We build machines for steep banks and orchards and sell them through dealers.
They ask for a remote-controlled four-wheel hybrid mower, with a petrol engine for cutting and electric wheel drive, so that the operator stays off the slope.

1. Volume is 600 a year. Works cost must stay below 2,600 euros, because the dealers have to sell against imported machines.
2. We are a sheet-metal and welding works with a small machine shop. This line gets one welder. Any tool dearer than 3,000 euros must serve at least 2,000 pieces a year.
3. It cuts at least 450 mm wide, at one fixed height between 40 and 50 mm.
4. It drives at 5 km/h or more on the level, climbs and crosses grass banks of 35 degrees, and turns on the spot between trees.
5. The electrical system is 24 V, with 2,000 W of wheel drive. A long climb must not run the batteries down.
6. It is at most 950 mm wide for orchard gates, 1,250 mm long for the dealers' trailers, and 500 mm high for low branches. It weighs at most 125 kg, so that two people can handle it on a ramp.
7. A guard surrounds the blades and reaches at least 3 mm below their tips on every side. Hitting a stone must not wreck the cutter.
8. If the radio signal or all power is lost, or the stop button is pressed, the engine stops and the mower rolls no faster than 2 km/h on a 35 degree bank.
9. It works in rain, dust and wet clippings.
10. It uses what our dealers already stock: the 196 cc, 4 kW vertical-shaft engine, run at 3,000 rpm (three M8 threads on a 203 mm circle, 25 mm shaft reaching 80 mm below its base); 3.50-6 lugged tyres, 324 mm across; and 12 V, 12 Ah battery blocks of 151 x 98 x 95 mm.

## Design

**What the bank asks of a wheel**

I size the drive at the full 125 kg. On 35 degrees, with a rolling resistance of 0.08, the mower needs 1,226 N x (0.574 + 0.066) = 784 N. On a wheel radius of 162 mm that is 32 N m for each of four wheels.

Turning is worse. A steered axle would add joints and links and still not turn on the spot, so I steer by driving the two sides at different speeds. The tyres then scrub sideways. With a grip of 0.7 a wheel slips at 0.7 x 307 N x 0.162 m = 35 N m, so turning on the level asks no more than that. The short peak comes when the mower stands on two opposite wheels: one of them carries 613 N and slips at 0.7 x 613 x 0.162 = 70 N m.

The 2,000 W divide into four motors of 500 W. One motor a side with chains would save two motors, but puts chains in wet grass. At 3,000 rpm a motor gives 1.59 N m. A speed of 5 km/h allows a reduction of up to 36 to 1. I take two spur stages, 10 to 60 teeth and 11 to 57, together 31.1 to 1. At 92% efficiency the wheel gets 45 N m rated, for 20 minutes from cold, and 72 N m peak, and runs at 96 rpm, or 5.9 km/h.

A worm gear would hold the mower on the bank, but it wastes perhaps a third of the power, which the generator would have to supply. I choose the spur gears, which leave the mower without a holding brake. The motors are brushed, for the cost: two in parallel share one H-bridge, where brushless motors would need four three-phase drives.

**Motors above the deck, wheels beside it**

A tube frame with a separate cutting deck means long hours for one welder. Instead the deck is the chassis: a tray folded from 4 mm S235, 540 x 914 mm, with its top 155 mm above the ground. Two 40 x 20 mm box tubes, welded across it, tie its sides against twisting.

A motor on the axle line would cut through the deck's top. The gearcase therefore stands upright and carries the motor 70.5 mm above the axle, where the 102 mm can clears the deck by 26 mm. Each gearmotor is screwed to a 6 mm plate, and six M8 bolts hold the plate to the deck's side.

The wheel load acts 34 mm outside the middle of the outer axle bearing. For a bump I take three times half the mower's weight, 1.84 kN, plus 215 N of side force at the ground. That bends the 20 mm shaft with 62.5 + 34.8 = 97 N m. With 72 N m of torque the combined stress is about 150 MPa, which suits quenched and tempered 42CrMo4. The wheel loads the outer bearing, a 6004, with 4.3 kN and the inner one, a 6002, with 2.5 kN, against static ratings of 5.0 and 2.85 kN. At peak torque the gear's force brings the inner one to its limit, so such a bump is to be tested. At peak torque the last gear pair also presses its flanks with an estimated 1,400 MPa, so these gears are case-hardened 16MnCr5, and their life is to be tested.

The tyre sits on two identical pressed rim halves, so it goes on without levers.

**Cutter and belt**

The engine stands on the deck and turns the cutter directly. A single bar blade is cheaper, but a stone would send its shock straight into the crankshaft. I use a 6 mm carrier with two hardened blades that swing back. Each weighs about 0.165 kg with its centre of mass near 190 mm, so it pulls with 0.165 x 0.19 x 314² = 3.1 kN, or 27 MPa of shear in the pivot's 12 mm shank. The blades are cranked down by 10 mm, so that every bolt head runs at least 4 mm above the cut. The cutting circle is 500 mm and leaves 16 mm to each side wall.

Beside the blades the deck's sides reach down to 40 mm, and two welded baffles join them into a closed ring. Rubber flaps hang at both ends of the deck.

The generator stands behind the engine, driven by a V-belt under the deck at about 4,800 rpm. Its plate swings 19 mm each way to fit and tension the belt, which costs less than a separate idler. A folded guard keeps grass off the belt.

**Power, box and cables**

With the mower at 110 kg, a 35 degree climb takes 28 N m a wheel, or 16 A a motor and 64 A in all. The generator gives 2,000 W / 28 V = 71 A. With all four motors at their rated 26 A, the batteries have to add about 33 A, so that is only for short work.

Two battery blocks lie in a tray at the rear, under a bridge that also carries the heat sink and the controller. The folded steel box around them has foam under its lid. A fan blows in through a screen, and the air leaves under the vented cover. The motor leads run in conduit from the box's sides, clipped along the deck.

When the contactor drops, a relay for each side puts 0.15 ohm across that side's two motors. On 35 degrees, at 110 kg, each motor must then hold back 0.66 N m, at 10.7 A. I assume 0.18 ohm in the armature. The voltage is 10.7 x (2 x 0.15 + 0.18) = 5.1 V, which means about 800 rpm, or 1.6 km/h.

**What earns a tool**

Only pieces used four or more times in a mower reach 2,000 a year. The gear housing, gear cover and end shield, 2,400 of each, are die-cast in A380 with draft and cored holes, and are bored afterwards. The 4,800 rim halves get a press tool. All other sheet steel is laser-cut and, where it needs it, folded, which asks for flat blanks and bend reliefs. Gaskets, flaps and foam need only cheap steel-rule dies. Shafts, hubs and pulleys are turned. Clinch nuts and bolts replace welds, which leaves the welder the deck's tubes, baffles and two nuts, and the box's back and corners.

**Assembly and service**

The deck is welded and coated first. Then come the four gearmotors on their plates, the engine and generator, and from below the pulleys, belt, guard and cutter. Tray, batteries, bridge and controller follow, then the box around them, the wiring, the lid, the vented cover, the cable clips, the skirts and the wheels. Eight screws free the lid, and the bridge and batteries lift straight out. To change the belt, the cutter has to come off first, because its flange is wider than the hole in the guard.

**Check against the brief**

1. Cost: not costed. Brushed motors, one gearmotor for all four corners, and folded sheet without dies serve it.
2. Tooling: met. The dearest tools serve 2,400 and 4,800 pieces. Welding: not shown; the time for a mower's welds must be worked out, and 600 times that must fit into one welder's year.
3. Cut: met, 500 mm wide at 45 mm.
4. Speed: met, 5.9 km/h. Torque for climbing, and for turning on the lugs alone with all four wheels down: met; on two opposite wheels, 70 N m against 72 hangs on the assumed grip and is to be tested, as is the motors' heat on a climb of more than 20 minutes. Tipping: met; even with the centre of gravity as high as 300 mm, it would tip sideways only at 50 degrees. Grip: missed, since 35 degrees needs 0.7 from the lugs. That is all the grip I reckon with, so nothing is left for steering or wet grass: before release the wheels need steel spikes beside the tyres that have held on wet grass at 35 degrees, and the turning torque and the load on the axle bearings must be worked out again with them. The engine's oil supply at that angle is also to be tested.
5. 24 V and 2,000 W: met. Batteries on a steady climb: still to be checked with the brakes and spikes; without them it is 64 A against 71 A at the estimated 110 kg, with a few amperes for the controls, and at the full 125 kg the motors would take 73 A. If the total passes 71 A, the controller must be programmed to climb more slowly, which lowers the draw. The engine gives 11 N m x 314 = 3.5 kW at 3,000 rpm, and at 80% efficiency the generator takes about 2.3 kW of it at 110 kg, and 2.5 kW at its full 2,000 W. That leaves the cutter only about 1.2 or 1.0 kW, so in thick grass the operator must slow down.
6. Size: met without the spikes, 1,100 mm long, 436 mm high, and 804 mm wide or 824 mm over the tyres' moulding whiskers; the gates leave the spikes (950 - 804) / 2 = 73 mm a side. Mass: 110 kg estimated, to be checked with the brakes and spikes.
7. Guard: met, 5 mm below the tips all round. Stones: to be tested. The front baffle also bends tall grass before the blades reach it, so the quality of cut needs a trial.
8. Engine stop: a relay grounds the ignition when it loses power; to be tested together with the controller's response to a lost signal, which is still to be programmed. Rolling speed: missed without the spikes, since the calculated 1.6 km/h holds only while the wheels grip. At the full 125 kg it becomes 1.8 km/h, and an armature above 0.23 ohm would take it past 2, so the armature must be measured hot and the brake resistors lowered if need be. From full speed the resistors brake a wheel with 2.5 x 31.1 = 78 N m, so it slips at first, and on 35 degrees the mower slows only if the slipping spikes still grip with more than 0.7; to be tested from full speed. Holding still: missed, so the mower must be parked level or across the slope. Before release each motor needs a spring-applied brake of at least 1,226 N x 0.574 x 0.162 m / 2 / 31.1 = 1.83 N m, since two wheels may have to hold alone. At the wheel that is 1.83 x 31.1 = 57 N m, and a wheel slips at 35 N m, so brakes that set at speed would lock the wheels and let the mower slide down the bank. It has still to be worked out how they wait, even without power, until the resistors have slowed the mower, and how the motor's shaft and a cable reach them in the wet. The box's feet end 14 mm from the rear motors, so the box must be altered to make room there. Stopping the cutter: missed, as it runs down by itself; before release it needs a brake that sets when the engine is stopped, whose torque and place must be worked out and whose stopping time must be tested.
9. Rain, dust and clippings: to be tested.
10. Stocked engine, tyres and batteries: met. The deck takes the three M8 bolts on a 203 mm circle, the pulley and cutter fit the 25 mm shaft that reaches 80 mm down, the rims carry the 324 mm tyres, and the tray holds two blocks of 151 x 98 x 95 mm.

**Open points**

The model that follows has neither the brakes nor the spikes yet, and its box is not yet altered to make room for the motors' brakes. Their cost, current, weight and width must still be added to points 1, 5 and 6.

design.py (build123d, millimetres) builds the pieces and their assembly, and ends with product, the parts list, where each made piece names the folder of its shop programs. Its other words: bodies: what moves as one, the first standing still; joins: how the copies of a body hold; joints: a tree, each at 0 in the pose drawn; stops: copies that meet at the end of a range; couples: gears, screws, belts and cables; rolls: how it runs on the floor; cables: drawn only; order: each copy with the way it comes from, and how far; show: about six seconds of the product at work; along: threaded on before the wire is fixed; yearly: how many are made in a year; spec: the ratings, loads, sizes and flows of such a product; drives: what moves each axis; tools: tool points with their payload. Part 1 of 4:

FILE: design.py
"""Remote-controlled hybrid mower with four driven wheels. The front is toward -y."""
import functools
import math

from build123d import *


# ---- Wheels
WHEELBASE, TRACK = 776, 716
TYRE_D, TYRE_W, LUG_H, LUGS = 324, 88, 11, 13  # lugs on each side
AXLE_Z = TYRE_D / 2
WHISKER_D, WHISKER_L, TYRE_RIBS = 1.5, 10, [(TYRE_D / 2 - LUG_H, 0), (103, 39), (103, -39)]  # the mould's vents; its seam and the sidewalls' rings
TREAD_ANGLES = (3.5, 6.5, 17.5, 17.5)
BEAD_D, RIM_W, RIM_D, RIM_T, RIM_R = 152.4, 55, 178, 2.5, 5  # bead seat of a 6 inch rim
VALVE_D, VALVE_Z = 9, 14
HUB_D, HUB_L, HUB_FLANGE_D, HUB_FLANGE_T = 36, 38, 100, 8
WHEEL_PCD, RIM_PCD, WHEEL_BOLTS = 80, 120, 6  # the outer ring holds the rim's halves against the air

# ---- Deck
DECK_W, DECK_L, DECK_Z, DECK_T = 540, 914, 155, 4
UNDER_Z = DECK_Z - DECK_T
SIDE_Z, LIP_Z = 60, 120
APRON_Z, APRON_Y = 40, (-306, 144)  # aprons and baffles close the blade chamber all round, to 5 below the cut
BAFFLE_Y, BAFFLE_T, BAFFLE_FLAT, BAFFLE_WING = (-378, 216), 3, 320, 75
WELD_GAP = 0.5  # of stiffeners and baffles to the deck's sides
STIFFENER, STIFFENER_L, STIFFENER_Y = (40, 20, 2), DECK_W - 2 * (DECK_T + WELD_GAP), (-270, 315)
SKIRT_W, SKIRT_T, SKIRT_Z, SKIRT_SEAM, SKIRT_SLIT = 534, 4, 48, 147, 49
STRIP_H, STRIP_T, STRIP_Z = 30, 3, 138
SKIRT_SCREWS = [52 * (k - 5) for k in range(11)]
PLATE_W, PLATE_T, PLATE_Z = 150, 6, (56, 205)
PLATE_BOLTS = [(u, z - AXLE_Z) for u in (-56, 0, 56) for z in (72, 102)]
COUNTERSINK_D = 13.6  # ISO 10642 M6
MOUNT_X = DECK_W / 2 + PLATE_T
CORNERS = {"front left": (-1, -1), "front right": (1, -1), "rear left": (-1, 1), "rear right": (1, 1)}

# ---- Gearmotor: z runs outward along the axle from the mounting face, y up
FIRST_STAGE = (0.8, 10, 60)  # module, pinion, wheel
LAST_STAGE = (1.25, 11, 57)
SHIFT, BACKLASH, TOPPING = 0.42, 0.06, 0.3  # the pinions are topped on their diameter, to a tip land of 0.45 modules
COUNTER_Y = LAST_STAGE[0] * sum(LAST_STAGE[1:]) / 2
MOTOR_Y = COUNTER_Y + FIRST_STAGE[0] * sum(FIRST_STAGE[1:]) / 2
RATIO = FIRST_STAGE[2] / FIRST_STAGE[1] * LAST_STAGE[2] / LAST_STAGE[1]
CASE_OUTLINE = [((0, 0), 46), ((0, COUNTER_Y), 33), ((13, 72), 10), ((-13, 72), 10), ((0, COUNTER_Y), 33)]
CASE_WALL, CASE_FLOOR, SPLIT_Z, GASKET_T, COVER_H = 4, 3.5, 26, 0.5, 18.5
COVER_Z = SPLIT_Z + GASKET_T
MOUNT_HOLES = [(u, v) for v in (20, -20) for u in (-43, 43)]  # tapped through: the plate's screws from one side, the cover's from the other
COVER_HOLES = [(-17, 76), (17, 76), (0, -44)]
DOWEL_HOLES = [(-32, 44), (32, 44)]
BOSSES = [(MOUNT_HOLES, 13), (COVER_HOLES, 12), (DOWEL_HOLES, 10)]
STOCK, DRAFT_OUT, DRAFT_IN, CAST_R, ROOT_R = 0.5, 1.5, 2.5, 1.2, 0.8  # die castings
MOTOR_D, CAN_BORE, CAN_Z, FLANGE_Z, SPIGOT_H = 102, 95, (-57, -4), 7, 4
SPIGOT_D, POCKET_D = CAN_BORE - 0.1, 89
SHIELD_D, SHIELD_H, SHIELD_FLOOR, SHIELD_RIBS = 100, 15, 9.5, 8
SHIELD_STEP_D, SHIELD_STEP_Z = 97, -10
TIE_HOLES = [(42.5, 0), (0, 42.5), (-42.5, 0), (0, -42.5)]
TIE_SEAT = 13  # depth of the through screws' heads behind the can
LEAD_ANGLE, LEAD_D, LEAD_NOTCH = 65, 7.5, 11  # a lead is two thin-wall cores of 4 mm2, each 3.7 across
KEY_ANGLE, KEY_NOTCH = -90, (4.1, 2.7)  # one key clocks the can to both spigots; their notches' width and depth
BRUSH_POSTS, BRUSH_Z = [(-18, 18), (18, -18)], 4
BEARINGS = {"608": (8, 22, 7), "6000": (10, 26, 8), "6001": (12, 28, 8), "6002": (15, 32, 9), "6004": (20, 42, 12)}
END_FLOAT = 0.3  # behind the outer ring at each shaft's inner end
SEATS = {  # bearing, its height over the axle, its inner face
    "Brush end": ("6001", MOTOR_Y, END_FLOAT - 69), "Pinion end": ("6001", MOTOR_Y, -4),
    "Inner counter": ("608", COUNTER_Y, END_FLOAT + 5), "Outer counter": ("6000", COUNTER_Y, 42),
    "Inner axle": ("6002", 0, END_FLOAT + 3.5), "Outer axle": ("6004", 0, 42)}
JOURNAL, SLIP = 0.008, 0.02  # inner rings are pressed on m5 journals, outer rings slide into H7 seats
RELIEF, LEAD_IN = 0.8, 0.4  # under each bearing's inner ring; chamfer of seats and spigots
SEAL, SEAL_Z, NOSE_Z, NOSE_HOLE = (25, 35, 7), 55, 64, 27
SLEEVE_Z, SLEEVE_L = 54, 12.5  # the seal's track, which also takes the axle nut's clamp to the bearing
FIRST_GEAR_Z, PINION_Z, OUTPUT_GEAR_Z = (13, 22), (22, 41), (23, 41)
GEAR_HUB, SPACER_T = (34, 7), 1  # of the output gear
GEAR_SEAT_D, OUTPUT_GEAR_BORE, AXLE_D, PRESS = 11, 22, 20, 0.02  # both gears are pressed on over their keys
HUB_Z, COLLAR_Z, AXLE_WASHER = SLEEVE_Z + SLEEVE_L, OUTPUT_GEAR_Z[0] - GEAR_HUB[1], (13, 35, 5)
WHEEL_Z = TRACK / 2 - MOUNT_X
HUB_FACE = WHEEL_Z - RIM_T - HUB_Z
span = lambda seat: (SEATS[seat][2], SEATS[seat][2] + BEARINGS[SEATS[seat][0]][2])
COUNTERSHAFT = [(8 + JOURNAL, *span("Inner counter")), (GEAR_SEAT_D + PRESS, span("Inner counter")[1], PINION_Z[0]),  # diameter, from, to
                (LAST_STAGE[0] * (LAST_STAGE[1] + 2 + 2 * SHIFT) - TOPPING, *PINION_Z), (11.5, PINION_Z[1], span("Outer counter")[0]),
                (10 + JOURNAL, *span("Outer counter"))]
OUTPUT_SHAFT = [(15 + JOURNAL, *span("Inner axle")), (19, span("Inner axle")[1], 14), (26, 14, COLLAR_Z),
                (OUTPUT_GEAR_BORE + PRESS, COLLAR_Z, OUTPUT_GEAR_Z[1] - 0.5), (AXLE_D + JOURNAL, OUTPUT_GEAR_Z[1] - 0.5, SLEEVE_Z),
                (AXLE_D - 0.03, SLEEVE_Z, HUB_Z + HUB_L - 1), (12, HUB_Z + HUB_L - 1, 126)]
THREAD_RELIEF = (9.4, 3)  # under the axle nut
KEYS = {  # DIN 6885: width, height, length, depth in the shaft, shaft, middle
    "Countershaft key": (4, 4, 8, 2.5, GEAR_SEAT_D, 17.5), "Gear key": (6, 6, 22, 3.5, OUTPUT_GEAR_BORE, 28),
    "Wheel key": (6, 6, 32, 3.5, AXLE_D, 85), "Crank key": (8, 7, 60, 4, 25, -46), "Generator key": (5, 5, 16, 3, 17, -31),
    "Can key": (4, 4, 50, 2.5, CAN_BORE, sum(CAN_Z) / 2)}
SQUARE_ENDED = "Can key"  # form B; the others are form A

# ---- Engine: about the crankshaft, z from the deck's top
ENGINE_Y, ENGINE_PCD, ENGINE_BOLT_ANGLES, ENGINE_PILOT_D = -112, 203, (-55, -125, 90), 70
CRANK_D, CRANK_SHOULDER, CRANK_END = 25, -12, -80
SHROUD_Z, SHROUD_SHOULDER, SHROUD_TOP, GRILLE_Z, GRILLE_D = 193, 217, 229, 269, 170
SHROUD_PLAN = [((-30, -137), 78), ((30, -137), 78), ((102, 68), 25), ((0, 15), 103), ((-102, 68), 25)]
SHROUD_ROWS = [(SHROUD_Z, 0), (205, -0.3), (214, -1.2), (220, -3.5), (225, -8), (SHROUD_TOP, -15)]  # z, how far the plan is drawn in
DOME_PLAN, DOME_ROWS = [((0, -84), 88), ((0, 0), 100)], [(SHROUD_TOP, 0), (238, -3), (247, -7.5), (254, -13), (259, -19)]
COWL_ROWS = [(-218, 39, 214, 3), (-216, 40, 219, 3), (-212, 41, 223, 3), (-195, 44, 234, 3), (-170, 50, 246, 4), (-152, 55, 253, 4),
             # y, half width, top, crown
             (-135, 60, 258, 5), (-115, 66, 263, 5), (-95, 73, 266, 6), (-70, 79, 267, 6), (-45, 84, 267, 6), (-5, 86, 265, 7)]
HEAD_Y = -207
ROCKER_SCREWS = [(-43, 108), (28, 140), (83, 136), (76, 55), (4, 49)]
FILLER = (96, 122)
GOVERNOR = (122, 60, 172)

# ---- Belt drive and cutter
GENERATOR_Y, GENERATOR_D, GENERATOR_H, GENERATOR_PCD, GENERATOR_PILOT_D = 130.5, 130, 135, 90, 50
GENERATOR_PLUG = (40, 15, GENERATOR_H + 8)
GENERATOR_TURN = -90  # on its four bolts: the terminal block points ahead, and clears the regulator over the whole swing
SWING_PIVOT, SWING_LOCK, SWING = -90, 90, 12  # pivot bolt, lock bolt, degrees each way: 19 to fit the belt and 19 to take it up
TENSION_AT, TENSION_SQUARE = (64, -62), 13  # for a half-inch square drive, which holds the belt taut while the swing bolts are tightened
BELT_Z, BELT_W, BELT_H, GROOVE_ANGLE, GROOVE_DEPTH = 130, 13, 8, 38, 12  # A section
SMALL_GROOVE_ANGLE = 34  # the generator's pulley: ISO 4183, A section, up to a datum diameter of 118
ENGINE_PULLEY_D, GENERATOR_PULLEY_D, PULLEY_W = 126, 81, 20
GUARD_X, GUARD_Y, GUARD_Z, GUARD_TABS = 78, (-182, 200), 96, (-154, 60)
GUARD_STUDS = [(s * (GUARD_X + 14), y) for y in GUARD_TABS for s in (-1, 1)]
CUT_D, CUT_Z, BLADE_T, BLADE_W, BLADE_NECK, BLADE_EDGE, BEVEL = 500, 45, 4, 58, 40, 50, 25
BLADE_DROP, BLADE_CRANK, BLADE_ROOT, BLADE_BEND_R = 10, 25, 27, 8  # the blades are cranked down, so that every bolt head runs above the cut
PIVOT_R, PIVOT_D, PIVOT_HEAD, PIVOT_FLATS, PIVOT_SHOULDER = 140, 20, (34, 5), 30, 4.6
PIVOT_Z = CUT_Z + BLADE_DROP
CARRIER_Z, CARRIER_T, CARRIER_HOLE, CARRIER_BOLTS = PIVOT_Z + PIVOT_SHOULDER, 6, 12.2, [(0, -30), (0, 30)]
ADAPTER_Z, ADAPTER_D, ADAPTER_FLANGE = CARRIER_Z + CARRIER_T, 42, (84, 12)

# ---- Control box and vented cover
SHEET_T = 2
BOX_X, BOX_Y, BOX_Z, SLOPE_Y, SLOPE_Z = 166, (220, 443), 376, 350, 309
SLOPE = math.degrees(math.atan2(BOX_Z - SLOPE_Z, BOX_Y[1] - SLOPE_Y))
SLOPE_L = math.hypot(BOX_Z - SLOPE_Z, BOX_Y[1] - SLOPE_Y)
PANEL = Plane((0, SLOPE_Y, BOX_Z), (1, 0, 0), Vector(0, 0, 1).rotate(Axis.X, -SLOPE))
FOOT_W, FLANGE_W, SCREW_DROP = 24, 22, 12
SIDE_SEAL_T, SIDE_GAP, FRONT_SEAL_T, FRONT_GAP = 3, 2, 1.5, 1  # foam round the lid, squeezed by a third
DRIP_LIP, KNEE_RELIEF = (3, 15), 9  # the lid reaches over the back wall and hangs down behind it; its flanges stop short of the knee
LEDGE_X, LEDGE_NOTCH = 156, (122, 236)  # the front wall's flange is cut back, so that bridge, board and batteries lift straight out
BOX_BOLTS = [(s * (BOX_X + 13), y) for y in (265, 420) for s in (-1, 1)]
LID_SIDE_SCREWS = [(237, BOX_Z - SCREW_DROP), (331, BOX_Z - SCREW_DROP), tuple(PANEL.from_local_coords((0, 92, -SCREW_DROP)))[1:]]
LID_TOP_SCREWS = [(-138, 233), (138, 233)]
CONDUIT, CONDUIT_D, GROMMET_HOLE = (245, 333), 22, 28
FAN, FAN_W, FAN_HOLES = (308, 255), 92, 82.5
SOCKET, SOCKET_HOLES = (294, 339), 40
LOOM_X, LOOM_Z, GLAND_D = 110, 195, 25  # a gland each side of the front wall, under the vented cover
OUTLET_W, OUTLETS = 62, [(-103, 235 + 12.5 * k) for k in range(8)]  # the fan blows in through its screen; the air leaves under the vented cover
REGULATOR_Z, REGULATOR, REGULATOR_PITCH = 335, (86, 64, 40), 104  # outside the front wall, in the generator's draught
BRAKE_Y, BRAKE_RELAY_Z, RESISTOR_Z = (290, 350), 318, 222  # on the left wall: a relay and a resistor for each side's motors
RESISTOR, RESISTOR_HOLES = (47, 65, 24), [(-18.5, -17.5), (18.5, 17.5)]
BUTTONS, BUTTON_AT, BUTTON_D = {"Power button": 115, "Stop button": 60, "Start button": 5}, 70, 22
METER_X, METER_CUTOUT = -85, (58, 28)
RECEIVER, RELAYS, AERIAL = (-115, 262), [(55, 268), (105, 268)], (-50, 262)  # on the back wall
HOOD_X, HOOD_Y, HOOD_Z = 140, (38, BOX_Y[0] - 0.5), 373
HOOD_BOLTS = [(s * (HOOD_X + 13), y) for y in (60, 195) for s in (-1, 1)]
VENT, VENT_Y, VENT_Z = (42, 7), (92, 166), [z - 12.5 * k for z, n in ((329, 4), (244, 5)) for k in range(n)]
THROTTLE, THROTTLE_SWING, THROTTLE_SCREWS = (-HOOD_X, 100, 342), 30, [(-28, 8), (28, 8)]
THROTTLE_WIRE_R = 60  # the sheathed wire slides freely in bends this wide
THROTTLE_WIRE_Y, THROTTLE_WIRE_Z = 128, 35  # from the engine's base: its run behind the crankcase, under the tank
CLIP_X, CLIP_Y, CLIP_TAB, SLEEVE_D = 200, (-235, 0, 190, 272), 15, 11
LOOM_CLIP = (-120, 10)

# ---- Inside the box
BATTERY, BATTERY_Y = (98, 151, 95), 315  # 12 V 12 Ah block
PAD, PAD_FITTED = (196, 68, 6), 4  # the foam is squeezed by a third
BATTERY_Z = DECK_Z + SHEET_T + PAD_FITTED
BRIDGE_X, BRIDGE_W, BRIDGE_FOOT = 101, 104, 27  # it lies between the batteries' posts whichever way round they stand
BRIDGE_Z = BATTERY_Z + BATTERY[2] + PAD_FITTED + SHEET_T
BRIDGE_BOLTS = [(s * (BRIDGE_X + 18), BATTERY_Y + d) for d in (-36, 36) for s in (-1, 1)]
SINK_Y, SINK_L, SINK_W, SINK_H, SINK_BASE, SINK_RAIL, FINS = 309, 196, 86, 24, 6, 8, 7
SINK_SCREWS, BOARD_SCREWS = ([(x, s * (SINK_W - SINK_RAIL) / 2) for s in (-1, 1) for x in row] for row in ((-80, 80), (-92, 0, 92)))
SINK_TAP, BOARD_TAP = (10, 12), (7, 8.5)  # depths of thread and drill
BOARD, THERMAL_T = (220, 134, 1.6), 0.5
BOARD_Z = BRIDGE_Z + SINK_H + THERMAL_T
BRAKE_PLUGS, PLUG_PITCH, MOTOR_PINS = [(x, -57) for x in (-60, 60)], 19, 7.2  # each between the plugs of its side's motors
MOTOR_PLUGS = [(x - math.copysign(PLUG_PITCH, x) * t, y) for t in (-1, 1) for x, y in BRAKE_PLUGS]  # in the order of CORNERS
POWER_POSTS = [(x, 56) for x in (-75, -95, 75, 95)]  # two for plus, two for minus
SIGNAL_PLUG, SIGNAL_WAYS, RADIO_PLUG = (31, 57), 12, (-22, 57)
SWITCHGEAR_Y = 417
SWITCHGEAR = {"Contactor": (-118, 64), "Fuse holder": (-22, 78), "Shunt": (98, 78)}  # x, pitch of its screws
BRANCH_FUSES = {"charge": -8, "control": 0, "starter": 8}  # along the fuse holder

CLEAR = {3: 3.4, 4: 4.5, 5: 5.5, 6: 6.6, 8: 9, 10: 11}  # clearance holes
PITCH = {3: 0.5, 4: 0.7, 5: 0.8, 6: 1, 8: 1.25, 10: 1.5, 12: 1.75}
CLINCH = {5: (6.4, 8.7, 2), 6: (8.7, 11, 4)}  # clinch nuts: shank, body, height
WELD_NUT, WELD_PILOT = (10, 17, 8), (12.5, 1.15)  # DIN 929: thread, flats, height; its pilot
CUT = Mode.SUBTRACT


# ================================================================ Features
def across(axis, at=0):
    """The sketch plane square to an axis: (y, z) for x, (x, z) for y, (x, y) for z."""
    return {"x": Plane.YZ.offset(at), "y": Plane.XZ.offset(-at), "z": Plane.XY.offset(at)}[axis]


def prism(sketch, axis, a, b, mode=Mode.ADD, taper=0):
    """Extrudes a sketch along an axis from a to b."""
    way = Vector(*(float(axis == k) for k in "xyz")) * math.copysign(1, b - a)
    faces = [face if face.normal_at().dot(way) > 0 else -face for face in (across(axis, a) * sketch).faces()]
    extrude(faces, abs(b - a), dir=way, taper=taper, mode=mode)


def polygon(points, radius=0):
    with BuildSketch() as sketch:
        Polygon(*points)
        if radius:
            fillet(sketch.vertices(), radius)
    return sketch.sketch


def box(u, v, radius=0):
    return polygon([(u[0], v[0]), (u[1], v[0]), (u[1], v[1]), (u[0], v[1])], radius)


def both(size, middle=0):
    return (middle - size / 2, middle + size / 2)


def circles(points, d, bore=0):
    with BuildSketch() as sketch:
        with Locations(*points):
            Circle(d / 2)
            if bore:
                Circle(bore / 2, mode=CUT)
    return sketch.sketch


def slots(points, length, width, angle=0):
    with BuildSketch() as sketch:
        with Locations(*points):
            SlotOverall(length, width, rotation=angle)
    return sketch.sketch


def hexagons(points, flats):
    with BuildSketch() as sketch:
        with Locations(*points):
            RegularPolygon(flats / 2, 6, major_radius=False)
    return sketch.sketch


def polar(radius, angle, about=(0, 0)):
    return (about[0] + radius * math.cos(math.radians(angle)), about[1] + radius * math.sin(math.radians(angle)))


def ring_of(pcd, count, start=0):
    return [polar(pcd / 2, start + 360 * k / count) for k in range(count)]


def hull(rounds, grow=0):
    """The outline that a string makes round circles (centre, radius), listed counter-clockwise."""
    rounds = [(Vector(centre), radius + grow) for centre, radius in rounds]
    normals = [(b - a).normalized().rotate(Axis.Z, -math.degrees(math.acos((r - s) / (b - a).length)))
               for (a, r), (b, s) in zip(rounds, rounds[1:] + rounds[:1])]
    with BuildSketch() as sketch:
        with BuildLine():
            for k, (centre, radius) in enumerate(rounds):
                before, after, (ahead, reach) = normals[k - 1], normals[k], rounds[(k + 1) % len(rounds)]
                TangentArc(centre + before * radius, centre + after * radius, tangent=before.rotate(Axis.Z, 90))
                Line(centre + after * radius, ahead + after * reach)
        make_face()
    return sketch.sketch


def filleted(points, radii):
    """The lines and arcs of a path that is rounded at each inner point."""
    edges, here = [], points[0]
    for before, corner, after, radius in zip(points, points[1:], points[2:], radii):
        way_in, way_out = (corner - before).normalized(), (after - corner).normalized()
        cut = radius * math.tan(math.radians(way_in.get_angle(way_out)) / 2)
        edges += [Edge.make_line(here, corner - way_in * cut), Edge.make_tangent_arc(corner - way_in * cut, way_in, corner + way_out * cut)]
        here = corner + way_out * cut
    return [*edges, Edge.make_line(here, points[-1])]


def folded(points, t, radius=None):
    """The section of a bent sheet. The points run along one face, and the metal lies to their left."""
    points, radius = [Vector(p) for p in points], radius or t
    normals = [(b - a).normalized().rotate(Axis.Z, 90) for a, b in zip(points, points[1:])]
    mitres = [normals[0], *[(p + q) / (1 + p.dot(q)) for p, q in zip(normals, normals[1:])], normals[-1]]
    far = [p + m * t for p, m in zip(points, mitres)]
    left = [p.cross(q).Z > 0 for p, q in zip(normals, normals[1:])]
    with BuildSketch() as sketch:
        with BuildLine():
            add(filleted(points, [radius + t * turn for turn in left]))
            add(filleted(far, [radius + t * (not turn) for turn in left]))
            Line(points[0], far[0])
            Line(points[-1], far[-1])
        make_face()
    return sketch.sketch


def turned(profile, at=Plane.XY, mode=Mode.ADD):
    """Revolves an outline of (radius, z), or a sketch of one, about the z of a plane."""
    sketch = polygon(profile) if isinstance(profile, list) else profile
    revolve((at.location * (Plane.XZ * sketch)).faces(), Axis(at.origin, at.z_dir), mode=mode)


def rod(d, a, b, mode=Mode.ADD):
    way = Vector(b) - Vector(a)
    turned([(0, 0), (d / 2, 0), (d / 2, way.length), (0, way.length)], Plane(a, z_dir=way), mode)


def cones(points, d, a, b, draft, mode=Mode.ADD):
    """Cast bosses or cored holes: d across at z = a, narrowing toward z = b."""
    tip = d / 2 - abs(b - a) * math.tan(math.radians(draft))
    for x, y in points:
        turned([(0, a), (d / 2, a), (tip, b), (0, b)], Plane((x, y, 0)), mode)


def blind(points, d, drill, a, way, depth, drilled):
    """Blind holes from z = a, drilled and then tapped or reamed to d."""
    for x, y in points:
        turned([(r, a + way * z) for r, z in ((0, 0), (d / 2, 0), (d / 2, depth), (drill / 2, depth), (drill / 2, drilled), (0, drilled + 0.3 * drill))],
               Plane((x, y, 0)), CUT)


def tapped(points, d, *rest):
    blind(points, d, d - PITCH[d], *rest)


def stepped(steps, edge=0.5):
    """The outline of a shaft from its steps, with a lead-in on every outside corner."""
    points = [(0, steps[0][1])]
    for k, (d, a, b) in enumerate(steps):
        rises = k == 0 or d - steps[k - 1][0] > 2 * edge
        falls = k == len(steps) - 1 or d - steps[k + 1][0] > 2 * edge
        points += [(d / 2 - edge, a), (d / 2, a + edge)] if rises else [(d / 2, a)]
        points += [(d / 2, b - edge), (d / 2 - edge, b)] if falls else [(d / 2, b)]
    return points + [(0, steps[-1][2])]


def bored(outside, bore, edge=0.5):
    """Closes an outside profile, which rises in z, with a chamfered bore."""
    a, b, r = outside[0][1], outside[-1][1], bore / 2
    return [(r + edge, a), *outside, (r + edge, b), (r, b - edge), (r, a + edge)]


def keyseat(key):
    width, _, length, depth, shaft, middle = KEYS[key]
    prism(slots([(0, middle)], length, width, 90), "x", shaft / 2 - depth, shaft / 2 + 1, CUT)


def keyway_reach(key):
    _, height, _, depth, shaft, _ = KEYS[key]
    return shaft / 2 - depth + height + 0.3


def keyway(key, a, b):
    prism(box((0, keyway_reach(key)), both(KEYS[key][0])), "z", a, b, CUT)


def tip_d(module, teeth, shift):
    return module * (teeth + 2 + 2 * shift) - TOPPING * (shift > 0)


def gear(module, teeth, shift):
    """Involute teeth of 20 degrees, one of them on +x."""
    angle, pitch = math.radians(20), module * teeth / 2
    base, root, tip = pitch * math.cos(angle), pitch - module * (1.25 - shift), tip_d(module, teeth, shift) / 2
    involute = lambda a: math.tan(a) - a
    half = lambda r: math.degrees((math.pi / 2 + 2 * shift * math.tan(angle) - BACKLASH / module) / teeth
                                  + involute(angle) - involute(math.acos(min(base / r, 1))))
    radii = (root, 0.42 * root + 0.58 * tip, tip)
    edges = []
    for middle in (360 * k / teeth for k in range(teeth)):
        up, down = ([polar(r, middle + side * half(r)) for r in radii] for side in (-1, 1))
        edges += [Edge.make_three_point_arc(*up), Edge.make_line(up[-1], down[-1]), Edge.make_three_point_arc(*down[::-1]),
                  Edge.make_line(down[0], polar(root, middle + 360 / teeth - half(root)))]
    return Sketch([Face(Wire(edges))])


def seat_cut(name, mouth, shift=0):
    """A bored bearing seat that opens at z = mouth, with its lead-in and a relief under the inner ring."""
    size, y, face = SEATS[name]
    bore, d, width = BEARINGS[size]
    face, mouth, d = face - shift, mouth - shift, d + SLIP
    way = 1 if mouth > face + width / 2 else -1
    floor, r, relief = round(face + width if way < 0 else face - END_FLOAT, 2), d / 2, round((d + bore) / 4 + 1, 2)
    return {"y": y, "d": d, "mouth": mouth, "floor": floor, "way": way, "relief": 2 * relief,
            "outline": [(0, mouth), (r + LEAD_IN, mouth), (r, mouth - way * LEAD_IN), (r, floor), (relief, floor),
                        (relief, floor - way * RELIEF), (0, floor - way * RELIEF)]}


# ================================================================ Deck
ENGINE_BOLTS = [polar(ENGINE_PCD / 2, a) for a in ENGINE_BOLT_ANGLES]
CLIPS = [(s * CLIP_X, y) for y in CLIP_Y for s in (-1, 1)] + [LOOM_CLIP]
CLIP_BOLTS = [(x + math.copysign(CLIP_TAB, x), y) for x, y in CLIPS]
SWITCHGEAR_BOLTS = [(x + s * pitch / 2, SWITCHGEAR_Y) for x, pitch in SWITCHGEAR.values() for s in (-1, 1)]
SWING_BOLTS = [(x, GENERATOR_Y) for x in (SWING_PIVOT, SWING_LOCK)]
DECK_NUTS = BOX_BOLTS + HOOD_BOLTS + BRIDGE_BOLTS + CLIP_BOLTS + SWITCHGEAR_BOLTS


def deck_blank():
    """The deck as it leaves the brake."""
    x, y, bend, relief = DECK_W / 2, DECK_L / 2, 2 * DECK_T, 3
    with BuildPart() as deck:
        prism(folded([(x, SIDE_Z), (x, DECK_Z), (-x, DECK_Z), (-x, SIDE_Z)], DECK_T), "y", *both(DECK_L - 2 * (bend + relief)))
        prism(folded([(y, LIP_Z), (y, DECK_Z), (-y, DECK_Z), (-y, LIP_Z)], DECK_T), "x", *both(DECK_W - 2 * (bend + relief)))
        end = [(y, SIDE_Z), (y, LIP_Z - 1), (y - DECK_T - 0.5, LIP_Z - 1), (y - DECK_T - 0.5, DECK_Z - bend)]  # the lip laps the side
        side = polygon([(APRON_Y[0] - 20, SIDE_Z), (APRON_Y[0], APRON_Z), (APRON_Y[1], APRON_Z), (APRON_Y[1] + 20, SIDE_Z),
                        *end, *[(-u, z) for u, z in end[::-1]]])
        for s in (-1, 1):
            prism(side, "x", s * x, s * (x - DECK_T))
            prism(box(both(DECK_W - 1), (LIP_Z, DECK_Z - bend)), "y", s * y, s * (y - DECK_T))
        prism(circles([(t * WHEELBASE / 2 + u, AXLE_Z + v) for t in (-1, 1) for u, v in PLATE_BOLTS], CLEAR[8]), "x", -x, x, CUT)
        for points, d in (([(0, ENGINE_Y)], ENGINE_PILOT_D + 0.5), ([(u, ENGINE_Y + v) for u, v in ENGINE_BOLTS], CLEAR[8]),
                          (SWING_BOLTS, WELD_PILOT[0] + 0.3), (DECK_NUTS, CLINCH[6][0]), (GUARD_STUDS, 6)):
            prism(circles(points, d), "z", UNDER_Z, DECK_Z, CUT)
        travel = polar(-SWING_PIVOT, SWING)[1]
        prism(box(both(GENERATOR_PCD + 10), both(GENERATOR_PCD + 10 + 2 * travel, GENERATOR_Y), 26), "z", UNDER_Z, DECK_Z, CUT)  # for the generator's bolts
    return deck.part


def make_deck():
    with BuildPart() as deck:
        add(deck_blank())
        prism(circles([(x, STRIP_Z) for x in SKIRT_SCREWS], CLINCH[6][0]), "y", *both(DECK_L), CUT)
    return deck.part


def make_stiffener():  # welded to both sides of the deck, which it ties against twisting
    w, h, wall = STIFFENER
    with BuildPart() as tube:
        prism(box(both(w), both(h), 2 * wall), "x", *both(STIFFENER_L))
        prism(box(both(w - 2 * wall), both(h - 2 * wall), wall), "x", *both(STIFFENER_L), CUT)
        for s in (-1, 1):  # clear of the deck's bends
            end = s * STIFFENER_L / 2
            prism(polygon([(end, h / 2 - DECK_T), (end, h / 2), (end - s * DECK_T, h / 2)]), "y", *both(w), CUT)
    return tube.part


def make_baffle():  # its outer face at y = 0, its wings toward the blades
    flat, top = BAFFLE_FLAT / 2, UNDER_Z - DECK_T - 1
    wing = Vector(STIFFENER_L / 2 - flat, BAFFLE_WING)
    with BuildPart() as baffle:
        for (x, y, _), heights in ((wing, (APRON_Z, top)), (wing - wing.normalized() * 6, (top, UNDER_Z))):  # notched for the deck's bends
            prism(folded([(-flat - x, y), (-flat, 0), (flat, 0), (flat + x, y)], BAFFLE_T), "z", *heights)
    return baffle.part


def motor_plate_blank():
    with BuildPart() as plate:
        prism(box(both(PLATE_W), [z - AXLE_Z for z in PLATE_Z], 10), "z", -PLATE_T, 0)
        for points, d in (([(0, MOTOR_Y)], MOTOR_D + 3), (PLATE_BOLTS, CLEAR[8]), (MOUNT_HOLES, CLEAR[6])):
            prism(circles(points, d), "z", -PLATE_T, 0, CUT)
    return plate.part


def make_motor_plate():
    with BuildPart() as plate:
        add(motor_plate_blank())
        cones(MOUNT_HOLES[2:], COUNTERSINK_D, -PLATE_T, -PLATE_T + 4, 45, CUT)  # these heads locate the gearmotor, and lie against the deck
    return plate.part


def make_skirt_strip():
    with BuildPart() as strip:
        with BuildSketch() as outline:
            Rectangle(SKIRT_W, STRIP_H)
            fillet(outline.vertices().group_by(Axis.Y)[0], 9)
            fillet(outline.vertices().group_by(Axis.Y)[-1], 2)
            with Locations(*[(x, 0) for x in SKIRT_SCREWS]):
                Circle(CLEAR[6] / 2, mode=CUT)
        extrude(amount=STRIP_T)
    return strip.part


def skirt_flap(a, b, middle):
    with BuildPart() as flap:
        prism(box((a - middle, b - middle), (SKIRT_Z - STRIP_Z, STRIP_H / 2), 1), "z", 0, SKIRT_T)
        prism(circles([(x - middle, 0) for x in SKIRT_SCREWS if a < x < b], CLEAR[6]), "z", 0, SKIRT_T, CUT)
    return flap.part


def make_middle_flap():
    with BuildPart() as flap:
        add(skirt_flap(0.5 - SKIRT_SEAM, SKIRT_SEAM - 0.5, 0))
        for x in both(2 * SKIRT_SLIT):  # knife slits, as wide as the die's rules allow
            prism(box(both(SKIRT_T / 2, x), (SKIRT_Z - STRIP_Z - 1, 2 - STRIP_H / 2), 0.5), "z", 0, SKIRT_T, CUT)
    return flap.part


def make_side_flap():
    return skirt_flap(SKIRT_SEAM + 0.5, 2 * SKIRT_SCREWS[-2] - SKIRT_SEAM - 0.5, SKIRT_SCREWS[-2])


# ================================================================ Gearmotor
HOUSING_SEATS = [seat_cut("Inner axle", 12), seat_cut("Inner counter", 12), seat_cut("Pinion end", CAN_Z[1])]
COVER_SEATS = [seat_cut(name, span(name)[0], COVER_Z) for name in ("Outer axle", "Outer counter")]
SHIELD_SEAT = seat_cut("Brush end", CAN_Z[0] - BRUSH_Z, CAN_Z[0]) | {"y": 0}
MOTOR_TIES = [(x, MOTOR_Y + y) for x, y in TIE_HOLES]
COVER_STEP = 0.6  # the housing narrows by its draft up to the joint
PINION_HOLE, DOWEL_DEPTH, DOWEL_BORES, TIE_BOSS_Z = 13, 6.5, (3.97, 4.03), CAN_Z[1] - 1
COVER_TAP, TIE_TAP, BRUSH_TAP = (13.5, 15.5), (8, 9.2), (5.5, 6.4)  # depths of thread and drill


def pan(mouth, floor):
    """The hollow of a gear pan, with its floor rounded."""
    with BuildPart() as hollow:
        prism(hull(CASE_OUTLINE, -CASE_WALL), "z", mouth, floor, taper=DRAFT_IN)
        fillet(hollow.edges().filter_by_position(Axis.Z, floor - 0.01, floor + 0.01), CAST_R)
    return hollow.part


def motor_pocket(y, mouth, floor):
    r = POCKET_D / 2
    with BuildSketch(mode=Mode.PRIVATE) as section:
        Polygon((0, mouth), (r, mouth), (r - abs(floor - mouth) * math.tan(math.radians(3)), floor), (0, floor))
        fillet([v for v in section.vertices() if v.X > 1 and abs(v.Y - floor) < 0.01], CAST_R)
    turned(section.sketch, Plane((0, y, 0)), CUT)


def blend(casting, *levels):
    """Rounds the inside corners of the floors that lie at these heights."""
    for z in levels:
        part = casting.part
        floors = [face for face in part.faces().filter_by(Plane.XY) if abs(face.center().Z - z) < 0.01]
        beside = lambda edge: [edge @ 0.5 + (edge % 0.5).rotate(Axis.Z, a) * 0.1 for a in (-90, 90)]
        walled = lambda face, edge: any(part.is_inside(p + face.normal_at() * 0.2) for p in beside(edge))
        fillet([edge for face in floors for edge in face.edges() if walled(face, edge)], ROOT_R)


def cored_seat(seat):
    cones([(0, seat["y"])], seat["d"] - 0.6, seat["mouth"], seat["floor"] + seat["way"] * STOCK, 3.5, CUT)


def key_notch(y, end, way):
    """Takes the can's key, in a spigot that ends at z = end."""
    width, depth = KEY_NOTCH
    prism(Pos(0, y) * Rot(Z=KEY_ANGLE) * box((POCKET_D / 2 - 2, SHIELD_D / 2), both(width)), "z", end, end + way * depth, CUT)


def gear_housing_casting():
    """Gear pan and the motor's front shield in one; the die parts at the mounting face."""
    top, motor, low = SPLIT_Z + STOCK, [(0, MOTOR_Y)], CAN_Z[1] - SPIGOT_H
    with BuildPart() as housing:
        prism(hull(CASE_OUTLINE), "z", 0, top, taper=DRAFT_OUT)
        add(pan(top, CASE_FLOOR), mode=CUT)
        for points, d in BOSSES:
            cones(points, d + 0.6, 0, top, DRAFT_OUT)
        cones(motor, MOTOR_D, 0, FLANGE_Z, 2)
        cones(motor, MOTOR_D, 0, CAN_Z[1] - STOCK, 2)
        cones(motor, SPIGOT_D + 2 * STOCK, CAN_Z[1] - STOCK, low - STOCK, 3)
        for seat in HOUSING_SEATS[:2]:
            cones([(0, seat["y"])], seat["d"] + 8, 1, seat["mouth"], 3)
        motor_pocket(MOTOR_Y, low - STOCK, FLANGE_Z - 3)
        cones(MOTOR_TIES, 10, FLANGE_Z - 2, TIE_BOSS_Z, 3)
        cones(motor, HOUSING_SEATS[2]["d"] + 8, FLANGE_Z - 2, CAN_Z[1], 3)
        cones([(0, COUNTER_Y)], 27, FLANGE_Z - 2, 2, 5)
        for seat in HOUSING_SEATS:
            cored_seat(seat)
        cones(MOUNT_HOLES, 4.7, top, top - 13, 2.5, CUT)
        cones(MOUNT_HOLES, 4.7, 0, 11, 2.5, CUT)
        cones(COVER_HOLES, 4.15, top, top - 16, 2.5, CUT)
        cones(MOTOR_TIES, 3.2, TIE_BOSS_Z, TIE_BOSS_Z + 8, 2.5, CUT)
        cones(COVER_HOLES[2:], 6.5, 0, 7.5, 4, CUT)
        blend(housing, CASE_FLOOR, FLANGE_Z - 3, FLANGE_Z, CAN_Z[1] - STOCK)
    return housing.part


def make_gear_housing():
    low = CAN_Z[1] - SPIGOT_H
    with BuildPart() as housing:
        add(gear_housing_casting())
        prism(circles([(0, 30)], 200), "z", SPLIT_Z, SPLIT_Z + 1, CUT)
        turned([(0, low), (SPIGOT_D / 2 - LEAD_IN, low), (SPIGOT_D / 2, low + LEAD_IN), (SPIGOT_D / 2, CAN_Z[1]), (MOTOR_D, CAN_Z[1]),
                (MOTOR_D, low - 1), (0, low - 1)], Plane((0, MOTOR_Y, 0)), CUT)
        for seat in HOUSING_SEATS:
            turned(seat["outline"], Plane((0, seat["y"], 0)), CUT)
        prism(circles([(0, MOTOR_Y)], PINION_HOLE), "z", 0, FLANGE_Z, CUT)
        key_notch(MOTOR_Y, low, 1)
        prism(circles(MOUNT_HOLES, 6), "z", 0, SPLIT_Z, CUT)
        tapped(COVER_HOLES, 5, SPLIT_Z, -1, *COVER_TAP)
        tapped(MOTOR_TIES, 4, TIE_BOSS_Z, 1, *TIE_TAP)
        blind(DOWEL_HOLES, DOWEL_BORES[0], 3.8, SPLIT_Z, -1, DOWEL_DEPTH, DOWEL_DEPTH + 0.6)
    return housing.part


def gear_cover_casting():
    """z from the joint face; the die parts at the stock on that face."""
    axle, counter = COVER_SEATS
    with BuildPart() as hollow:
        add(pan(-STOCK, COVER_H - 3))
        for points, d in BOSSES:
            cones(points, d - 0.6, -STOCK, COVER_H, -DRAFT_IN, CUT)
    with BuildPart() as cover:
        prism(hull(CASE_OUTLINE, -COVER_STEP), "z", -STOCK, COVER_H, taper=DRAFT_OUT)
        for points, d in BOSSES:
            cones(points, d - 0.7, -STOCK, COVER_H, DRAFT_OUT)
        add(hollow.part, mode=CUT)
        prism(box(both(14), (20, 31), 2), "z", COVER_H - 1, counter["floor"] + 2.5, taper=3)  # web between the bearing bosses
        cones([(0, 0)], axle["d"] + 9, COVER_H - 1, axle["floor"] + 3, 3)
        cones([(0, 0)], SEAL[1] + 8, axle["floor"], NOSE_Z - COVER_Z, 3)
        cones([(0, COUNTER_Y)], counter["d"] + 8, COVER_H - 1, counter["floor"] + 3.5, 3)
        for seat in COVER_SEATS:
            cored_seat(seat)
        cones([(0, 0)], SEAL[1] - 0.6, axle["floor"] - 1, SEAL_Z + SEAL[2] - COVER_Z - STOCK, 3.5, CUT)
        cones(MOUNT_HOLES, 6.2, -STOCK, 15, 2.5, CUT)
        cones(COVER_HOLES, 5.2, -STOCK, 15, 2.5, CUT)
        blend(cover, COVER_H, axle["floor"] + 3)
    return cover.part


def make_gear_cover():
    with BuildPart() as cover:
        add(gear_cover_casting())
        prism(circles([(0, 30)], 200), "z", -1, 0, CUT)
        for seat in COVER_SEATS:
            turned(seat["outline"], Plane((0, seat["y"], 0)), CUT)
        prism(circles([(0, 0)], SEAL[1]), "z", COVER_H, SEAL_Z + SEAL[2] - COVER_Z, CUT)
        cones([(0, 0)], SEAL[1] + 2 * LEAD_IN, COVER_SEATS[0]["floor"], COVER_SEATS[0]["floor"] + 1, 45, CUT)
        prism(circles([(0, 0)], NOSE_HOLE), "z", COVER_H, NOSE_Z - COVER_Z, CUT)
        prism(circles(MOUNT_HOLES, CLEAR[6]), "z", 0, COVER_H, CUT)
        prism(circles(COVER_HOLES, CLEAR[5]), "z", 0, COVER_H, CUT)
        blind(DOWEL_HOLES, DOWEL_BORES[1], 3.8, 0, 1, DOWEL_DEPTH, DOWEL_DEPTH + 0.6)
    return cover.part


def make_gasket():
    with BuildPart() as gasket:
        prism(hull(CASE_OUTLINE, -0.4), "z", 0, GASKET_T)
        prism(hull(CASE_OUTLINE, -CASE_WALL), "z", 0, GASKET_T, CUT)
        for (points, _), hole in zip(BOSSES, (6.2, 5.2, 4.1)):
            prism(circles(points, hole + 6.4), "z", 0, GASKET_T)
            prism(circles(points, hole), "z", 0, GASKET_T, CUT)
    return gasket.part


def end_shield_casting():
    """z from the can's end, the outside toward -z; the die parts at the stock on that seat."""
    centre, recess = [(0, 0)], 2.5
    with BuildPart() as shield:
        cones(centre, SHIELD_D, STOCK, SHIELD_STEP_Z, DRAFT_OUT)
        cones(centre, SHIELD_STEP_D, SHIELD_STEP_Z, -SHIELD_H, 3)
        cones(centre, SPIGOT_D + 2 * STOCK, STOCK, SPIGOT_H + STOCK, 3)
        motor_pocket(0, SPIGOT_H + STOCK, -SHIELD_FLOOR)
        cones(TIE_HOLES, 10, -SHIELD_FLOOR - 1, -4, 3)
        cones(centre, SHIELD_SEAT["d"] + 8, -SHIELD_FLOOR - 1, -BRUSH_Z, 3)
        cones(BRUSH_POSTS, 8, -SHIELD_FLOOR - 1, -BRUSH_Z, 3)
        cored_seat(SHIELD_SEAT)
        with BuildSketch(mode=Mode.PRIVATE) as panels:
            Circle(37)
            Circle(18, mode=CUT)
            with PolarLocations(27, SHIELD_RIBS):
                Rectangle(24, 3, mode=CUT)
            fillet(panels.vertices(), 2.5)
        prism(panels.sketch, "z", -SHIELD_H, recess - SHIELD_H, CUT, 10)
        cones(TIE_HOLES, 8.4, -SHIELD_H, -TIE_SEAT, 8, CUT)
        blend(shield, -SHIELD_FLOOR, recess - SHIELD_H, SHIELD_STEP_Z, STOCK)
    return shield.part


def make_end_shield():
    with BuildPart() as shield:
        add(end_shield_casting())
        turned([(0, SPIGOT_H), (SPIGOT_D / 2 - LEAD_IN, SPIGOT_H), (SPIGOT_D / 2, SPIGOT_H - LEAD_IN), (SPIGOT_D / 2, 0), (MOTOR_D, 0),
                (MOTOR_D, SPIGOT_H + 1), (0, SPIGOT_H + 1)], mode=CUT)
        turned(SHIELD_SEAT["outline"], mode=CUT)
        key_notch(0, SPIGOT_H, -1)
        prism(circles(TIE_HOLES, CLEAR[4]), "z", -SHIELD_H, SPIGOT_H, CUT)
        tapped(BRUSH_POSTS, 3, -BRUSH_Z, -1, *BRUSH_TAP)
        prism(slots([polar(48, LEAD_ANGLE)], 30, LEAD_NOTCH, LEAD_ANGLE), "z", -SHIELD_FLOOR, SPIGOT_H, CUT)
    return shield.part


CAN_L = CAN_Z[1] - CAN_Z[0]
MOTOR_CAN = bored([(MOTOR_D / 2 - 0.5, 0), (MOTOR_D / 2, 0.5), (MOTOR_D / 2, CAN_L - 0.5), (MOTOR_D / 2 - 0.5, CAN_L)], CAN_BORE)


def make_motor_can():
    with BuildPart() as can:
        turned(MOTOR_CAN)
        keyway("Can key", 0, CAN_L)
    return can.part


def make_magnet():  # bonded, then magnetised north and south in turn, both in a jig that the can's key locates
    with BuildPart() as magnet:
        prism(circles([(0, 0)], CAN_BORE - 0.1, 77), "z", -46, -10)
        prism(polygon([(0, 0), polar(70, -33), polar(70, 33)]), "z", -46, -10, Mode.INTERSECT)
    return magnet.part


def make_armature():  # shaft with its pinion and the slotted core
    with BuildPart() as armature:
        turned(stepped([(12.01, *span("Brush end")), (16, span("Brush end")[1], -59), (12, -59, -6), (16, -6, -4), (12.01, -4, 5), (11.5, 5, 12),
                        (6.6, 12, 12.5)], 0.3))
        prism(circles([(0, 0)], 75.5), "z", -43, -13)
        with BuildSketch(mode=Mode.PRIVATE) as gaps:
            with PolarLocations(37, 16):
                Rectangle(6, 2.5)
        prism(gaps.sketch, "z", -43, -13, CUT)
        prism(gear(*FIRST_STAGE[:2], SHIFT), "z", FIRST_GEAR_Z[0] - 0.5, FIRST_GEAR_Z[1] + 0.5)
    return armature.part


def make_commutator():  # with a lead-in for the brushes, and the end turns that it joins
    with BuildPart() as winding:
        turned([(6, -59), (14, -59), (15, -58), (15, -49.5), (29, -49.5), (33, -47), (33, -43), (6, -43)])
    return winding.part


def make_winding():
    with BuildPart() as winding:
        turned([(6, -13), (33, -13), (33, -9), (29, -6.5), (6, -6.5)])
    return winding.part


def make_brush_holder():  # plate with four sprung brushes
    with BuildPart() as holder:
        prism(circles([(0, 0)], 68, 32), "z", 0, 2)
        with BuildSketch(mode=Mode.PRIVATE) as brushes:
            with PolarLocations(24, 4):
                Rectangle(19, 10)
            Circle(15, mode=CUT)
        prism(brushes.sketch, "z", 2, 10.5)
        prism(circles(BRUSH_POSTS, CLEAR[3]), "z", 0, 2, CUT)
    return holder.part


def make_lead_grommet():  # as moulded: notch and can squeeze it by a ninth
    with BuildPart() as grommet:
        prism(box(both(LEAD_NOTCH + 1.4), (-SHIELD_FLOOR - 0.6, 0.6)), "x", 44.5, 50)
        prism(box(both(LEAD_NOTCH + 3), (-SHIELD_FLOOR - 1.5, -0.2), 2), "x", 50, 53)
        prism(circles([(0, -SHIELD_FLOOR / 2)], LEAD_D), "x", 43, 53, CUT)
    return grommet.part


def make_countershaft():
    with BuildPart() as shaft:
        turned(stepped(COUNTERSHAFT, 0.3))
        with BuildSketch(mode=Mode.PRIVATE) as gaps:
            Circle(15)
            add(gear(*LAST_STAGE[:2], SHIFT), mode=CUT)
        prism(gaps.sketch, "z", *PINION_Z, CUT)
        keyseat("Countershaft key")
    return shaft.part


def hub_outline(width, d, length):
    """A gear's hub from its end down to the blend at its root."""
    return [(d / 2 - 0.5, width + length), (d / 2, width + length - 0.5), (d / 2, width + 1), (d / 2 + 1, width)]


def spur_wheel(stage, span, bore, key, hub=None):
    width = span[1] - span[0]
    length = width + (hub[1] if hub else 0)
    with BuildPart() as wheel:
        prism(gear(stage[0], stage[2], -SHIFT), "z", 0, width)
        if hub:
            turned([(0, width), (0, length), *hub_outline(width, *hub)])
        turned([(0, 0), (bore / 2 + 0.4, 0), (bore / 2, 0.4), (bore / 2, length - 0.4), (bore / 2 + 0.4, length), (0, length)], mode=CUT)
        keyway(key, 0, length)
    return wheel.part


def make_first_gear():
    return spur_wheel(FIRST_STAGE, FIRST_GEAR_Z, GEAR_SEAT_D, "Countershaft key")


def make_output_gear():
    return spur_wheel(LAST_STAGE, OUTPUT_GEAR_Z, OUTPUT_GEAR_BORE, "Gear key", GEAR_HUB)


def make_output_shaft():
    start = OUTPUT_SHAFT[-1][1]
    with BuildPart() as shaft:
        turned(stepped(OUTPUT_SHAFT))
        prism(circles([(0, 0)], 13, THREAD_RELIEF[0]), "z", start, start + THREAD_RELIEF[1], CUT)
        keyseat("Gear key")
        keyseat("Wheel key")
    return shaft.part


def make_oil_seal():  # as moulded: its lip and its case are tight
    (bore, d, width), lip, case = SEAL, 0.3, 0.1
    with BuildPart() as seal:
        turned([(bore / 2 - lip, 1.5), (bore / 2 + 1.5, 1), (bore / 2 + 2, width - 2), (d / 2 - 1.5, width - 2), (d / 2 - 1.5, 0),
                (d / 2 + case, 0), (d / 2 + case, width), (bore / 2 + 0.6, width)])
    return seal.part


def make_seal_sleeve():
    r = SEAL[0] / 2
    with BuildPart() as sleeve:
        turned(bored([(r - 0.4, 0), (r, 1.5), (r, SLEEVE_L - 0.3), (r - 0.3, SLEEVE_L)], AXLE_D, 0.3))
    return sleeve.part


# ================================================================ Wheel: z along the axle, from the middle of the tyre
TYRE_INSIDE = [(88, 19), (102, 32), (114, 37), (127, 37), (138, 30), (143, 18), (145, 6)]

def make_tyre():
    crown, side, flange = TYRE_D / 2 - LUG_H, TYRE_W / 2, RIM_W / 2
    lug = [(-11, -10), (1, -12), (7, -6), (16, -6), (34, 12), (50, 16), (50, 34), (33, 31), (11, 11), (-11, 10)]  # across the tread, along it
    halves = lambda points: [(r, -z) for r, z in points] + points[::-1]
    bead = [(BEAD_D / 2, 17), (BEAD_D / 2, flange - RIM_R), (BEAD_D / 2 + RIM_R, flange), (RIM_D / 2 + 1, flange)]
    with BuildSketch(mode=Mode.PRIVATE) as casing:
        with BuildLine():
            for s in (-1, 1):
                Polyline(*[(r, s * z) for r, z in TYRE_INSIDE[::-1] + bead])
                wall = ThreePointArc((bead[-1][0], s * flange), (117, s * (side - 1)), (146, s * 28))
            ThreePointArc(wall @ 1, (crown, 0), (146, -28))
            Line(*halves(TYRE_INSIDE[-1:]))
        make_face()
    tread = polygon(halves([(crown - 5, 10), (140, 29), (124, side - 5), (124, side), (TYRE_D / 2 - 10, side), (TYRE_D / 2 - 4, 29), (TYRE_D / 2 - 0.4, 13)]))
    with BuildPart() as one:
        prism(tread, "y", -40, 20)
        prism(polygon([(-along, z) for z, along in lug], 6), "x", 100, TYRE_D, Mode.INTERSECT)
        for x, y, lean in ((149, -24, 30), (128, -24, 10), (112, -6, 0)):  # whiskers: two on each lug, one on the sidewall
            root, reach = Vector(x, y, side - 4), WHISKER_L + 4
            rod(WHISKER_D, root, root + Vector(0, 0, reach).rotate(Axis.Y, lean))
    with BuildPart() as tyre:
        turned(casing.sketch)
        turned(circles(TYRE_RIBS, 2.5))
        add([Rot(Z=360 * k / LUGS) * one.part for k in range(LUGS)]
            + [Rot(Z=360 * (k + 0.5) / LUGS) * one.part.mirror(Plane.XY) for k in range(LUGS)])
    return tyre.part


def make_inner_tube():
    half = [(BEAD_D / 2, 17), *TYRE_INSIDE]
    with BuildSketch() as wall:
        Polygon(*[(r, -z) for r, z in half], *half[::-1])
        offset(amount=-1.5, kind=Kind.INTERSECTION, mode=CUT)
    with BuildPart() as tube:
        turned(wall.sketch)
    return tube.part


def make_valve():
    with BuildPart() as valve:
        rod(VALVE_D, (BEAD_D / 2, 0, VALVE_Z), (58, 0, VALVE_Z))
        rod(7.5, (63, 0, VALVE_Z), (57, 0, VALVE_Z + 22))
    return valve.part


def rim_line(start, end):
    """The face of a rim half that meets the other half and the tyre."""
    return [(start, 0), (BEAD_D / 2 - 0.5, 0), (BEAD_D / 2, RIM_W / 2), (end, RIM_W / 2)]


RIM_HOLES = ring_of(WHEEL_PCD, WHEEL_BOLTS), ring_of(RIM_PCD, WHEEL_BOLTS, 180 / WHEEL_BOLTS)  # for the hub, and for the other half


def make_rim_half():
    with BuildPart() as rim:
        turned(folded(rim_line(HUB_D / 2 + 0.25, RIM_D / 2), RIM_T, RIM_R))
        prism(circles(sum(RIM_HOLES, []), CLEAR[8]), "z", 0, RIM_T, CUT)
        prism(circles([(0, VALVE_Z)], VALVE_D), "x", 60, RIM_D / 2, CUT)
    return rim.part


HUB = bored([(HUB_D / 2 - 0.5, 0), (HUB_D / 2, 0.5), (HUB_D / 2, HUB_FACE - HUB_FLANGE_T), (HUB_FLANGE_D / 2 - 0.5, HUB_FACE - HUB_FLANGE_T),
             (HUB_FLANGE_D / 2, HUB_FACE - HUB_FLANGE_T + 0.5), (HUB_FLANGE_D / 2, HUB_FACE - 0.5), (HUB_FLANGE_D / 2 - 0.5, HUB_FACE),
             (HUB_D / 2, HUB_FACE), (HUB_D / 2, HUB_L - 1), (HUB_D / 2 - 1, HUB_L)], AXLE_D)


def make_hub():
    with BuildPart() as hub:
        turned(HUB)
        prism(circles(RIM_HOLES[0], 8), "z", 0, HUB_L, CUT)
        keyway("Wheel key", 0, HUB_L)
    return hub.part


# ================================================================ Belt drive and cutter
GROOVE_SLOPE, SMALL_GROOVE_SLOPE = (math.tan(math.radians(angle / 2)) for angle in (GROOVE_ANGLE, SMALL_GROOVE_ANGLE))
ENGINE_PULLEY_HUB = DECK_Z + CRANK_SHOULDER - BELT_Z
ADAPTER_L = BELT_Z - PULLEY_W / 2 - ADAPTER_Z


def pulley_rim(d, slope):
    r, half, floor = d / 2, PULLEY_W / 2, BELT_W / 2 - GROOVE_DEPTH * slope
    return [(r - 0.5, -half), (r, 0.5 - half), (r, -BELT_W / 2), (r - GROOVE_DEPTH, -floor), (r - GROOVE_DEPTH, floor),
            (r, BELT_W / 2), (r, half - 0.5), (r - 0.5, half)]


ENGINE_PULLEY = bored(pulley_rim(ENGINE_PULLEY_D, GROOVE_SLOPE) + [(20, PULLEY_W / 2), (20, ENGINE_PULLEY_HUB)], CRANK_D)
GENERATOR_PULLEY = bored(pulley_rim(GENERATOR_PULLEY_D, SMALL_GROOVE_SLOPE), KEYS["Generator key"][4])
ADAPTER = bored([(ADAPTER_FLANGE[0] / 2 - 0.5, 0), (ADAPTER_FLANGE[0] / 2, 0.5), (ADAPTER_FLANGE[0] / 2, ADAPTER_FLANGE[1] - 0.5),
                 (ADAPTER_FLANGE[0] / 2 - 0.5, ADAPTER_FLANGE[1]), (ADAPTER_D / 2, ADAPTER_FLANGE[1]),
                 (ADAPTER_D / 2, ADAPTER_L - 0.5), (ADAPTER_D / 2 - 0.5, ADAPTER_L)], CRANK_D)
BLADE_PIVOT = [(PIVOT_HEAD[0], -PIVOT_HEAD[1], 0), (PIVOT_D, 0, PIVOT_SHOULDER), (12, PIVOT_SHOULDER, 27)]
PIVOT_THREAD_Z = PIVOT_SHOULDER + 4  # a plain shank takes the blade's pull


def make_engine_pulley():
    with BuildPart() as pulley:
        turned(ENGINE_PULLEY)
        keyway("Crank key", -PULLEY_W / 2, ENGINE_PULLEY_HUB)
    return pulley.part


def make_generator_pulley():
    with BuildPart() as pulley:
        turned(GENERATOR_PULLEY)
        keyway("Generator key", *both(PULLEY_W))
    return pulley.part


def make_belt():
    wheels = [((0, ENGINE_Y), ENGINE_PULLEY_D / 2), ((0, GENERATOR_Y), GENERATOR_PULLEY_D / 2)]
    inner = BELT_W / 2 - BELT_H * GROOVE_SLOPE
    path = hull(wheels).face().outer_wire()
    with BuildPart() as belt:
        start, way = path @ 0, path % 0
        inward = Vector(0, 0, 1).cross(way)
        inward *= math.copysign(1, inward.dot(Vector(0, 0, 0) - start))
        section = Plane(start, inward, inward.cross(Vector(0, 0, 1))) * polygon([(0, -BELT_W / 2), (BELT_H, -inner), (BELT_H, inner), (0, BELT_W / 2)])
        sweep(section.face(), path)
    return belt.part


def make_generator_plate():
    pivot, arm = (SWING_PIVOT, 0), SWING_LOCK - SWING_PIVOT
    with BuildPart() as plate:
        with BuildSketch():
            add(hull([(pivot, 16), ((0, 0), GENERATOR_D / 2 + 1), (TENSION_AT, 16), (polar(arm, -SWING, pivot), 14), (polar(arm, 0, pivot), 14),
                      (polar(arm, SWING, pivot), 14), ((0, 0), GENERATOR_D / 2 + 1)]))
            add(circles([(0, 0)], GENERATOR_PILOT_D + 0.5), mode=CUT)
            add(circles(ring_of(GENERATOR_PCD, 4, 45), CLEAR[8]), mode=CUT)
            add(circles([pivot], 10.5), mode=CUT)
            add(box(*(both(TENSION_SQUARE, at) for at in TENSION_AT), 1), mode=CUT)
            SlotArc(Edge.make_three_point_arc(*[polar(arm, a, pivot) for a in (-SWING, 0, SWING)]), CLEAR[10], mode=CUT)
        extrude(amount=PLATE_T)
    return plate.part


def make_generator():
    r = GENERATOR_D / 2
    with BuildPart() as generator:
        turned([(8.55, -9), (GENERATOR_PILOT_D / 2, -9), (GENERATOR_PILOT_D / 2, 0), (r - 3, 0), (r, 3), (r, 40), (r - 3, 40), (r - 3, 80), (r, 80),
                (r, GENERATOR_H - 10), (r - 10, GENERATOR_H), (0, GENERATOR_H), (0, 122), (8.55, 122), (8.55, 100), (45.5, 100), (45.5, 25), (8.55, 25)])
        with BuildSketch(mode=Mode.PRIVATE) as vents:
            with PolarLocations(r, 16):
                Rectangle(44, 7)
        prism(vents.sketch, "z", 84, 99, CUT)
        prism(circles(ring_of(GENERATOR_PCD, 4, 45), 8), "z", 0, 18, CUT)
        prism(box((0, GENERATOR_PLUG[0]), both(22, GENERATOR_PLUG[1]), 3), "z", GENERATOR_H, GENERATOR_H + 16)
    return generator.part


GENERATOR_Z = DECK_Z + PLATE_T
GENERATOR_SEAT = both(PULLEY_W, BELT_Z - GENERATOR_Z)


def make_generator_rotor():
    low, high = GENERATOR_SEAT
    with BuildPart() as rotor:
        turned(stepped([(12, low - 20, low + 1), (16.97, low + 1, high), (24, high, -9.5), (17, -9.5, 25.5), (90, 25.5, 99.5), (17, 99.5, 121)], 0.3))
        keyseat("Generator key")
    return rotor.part
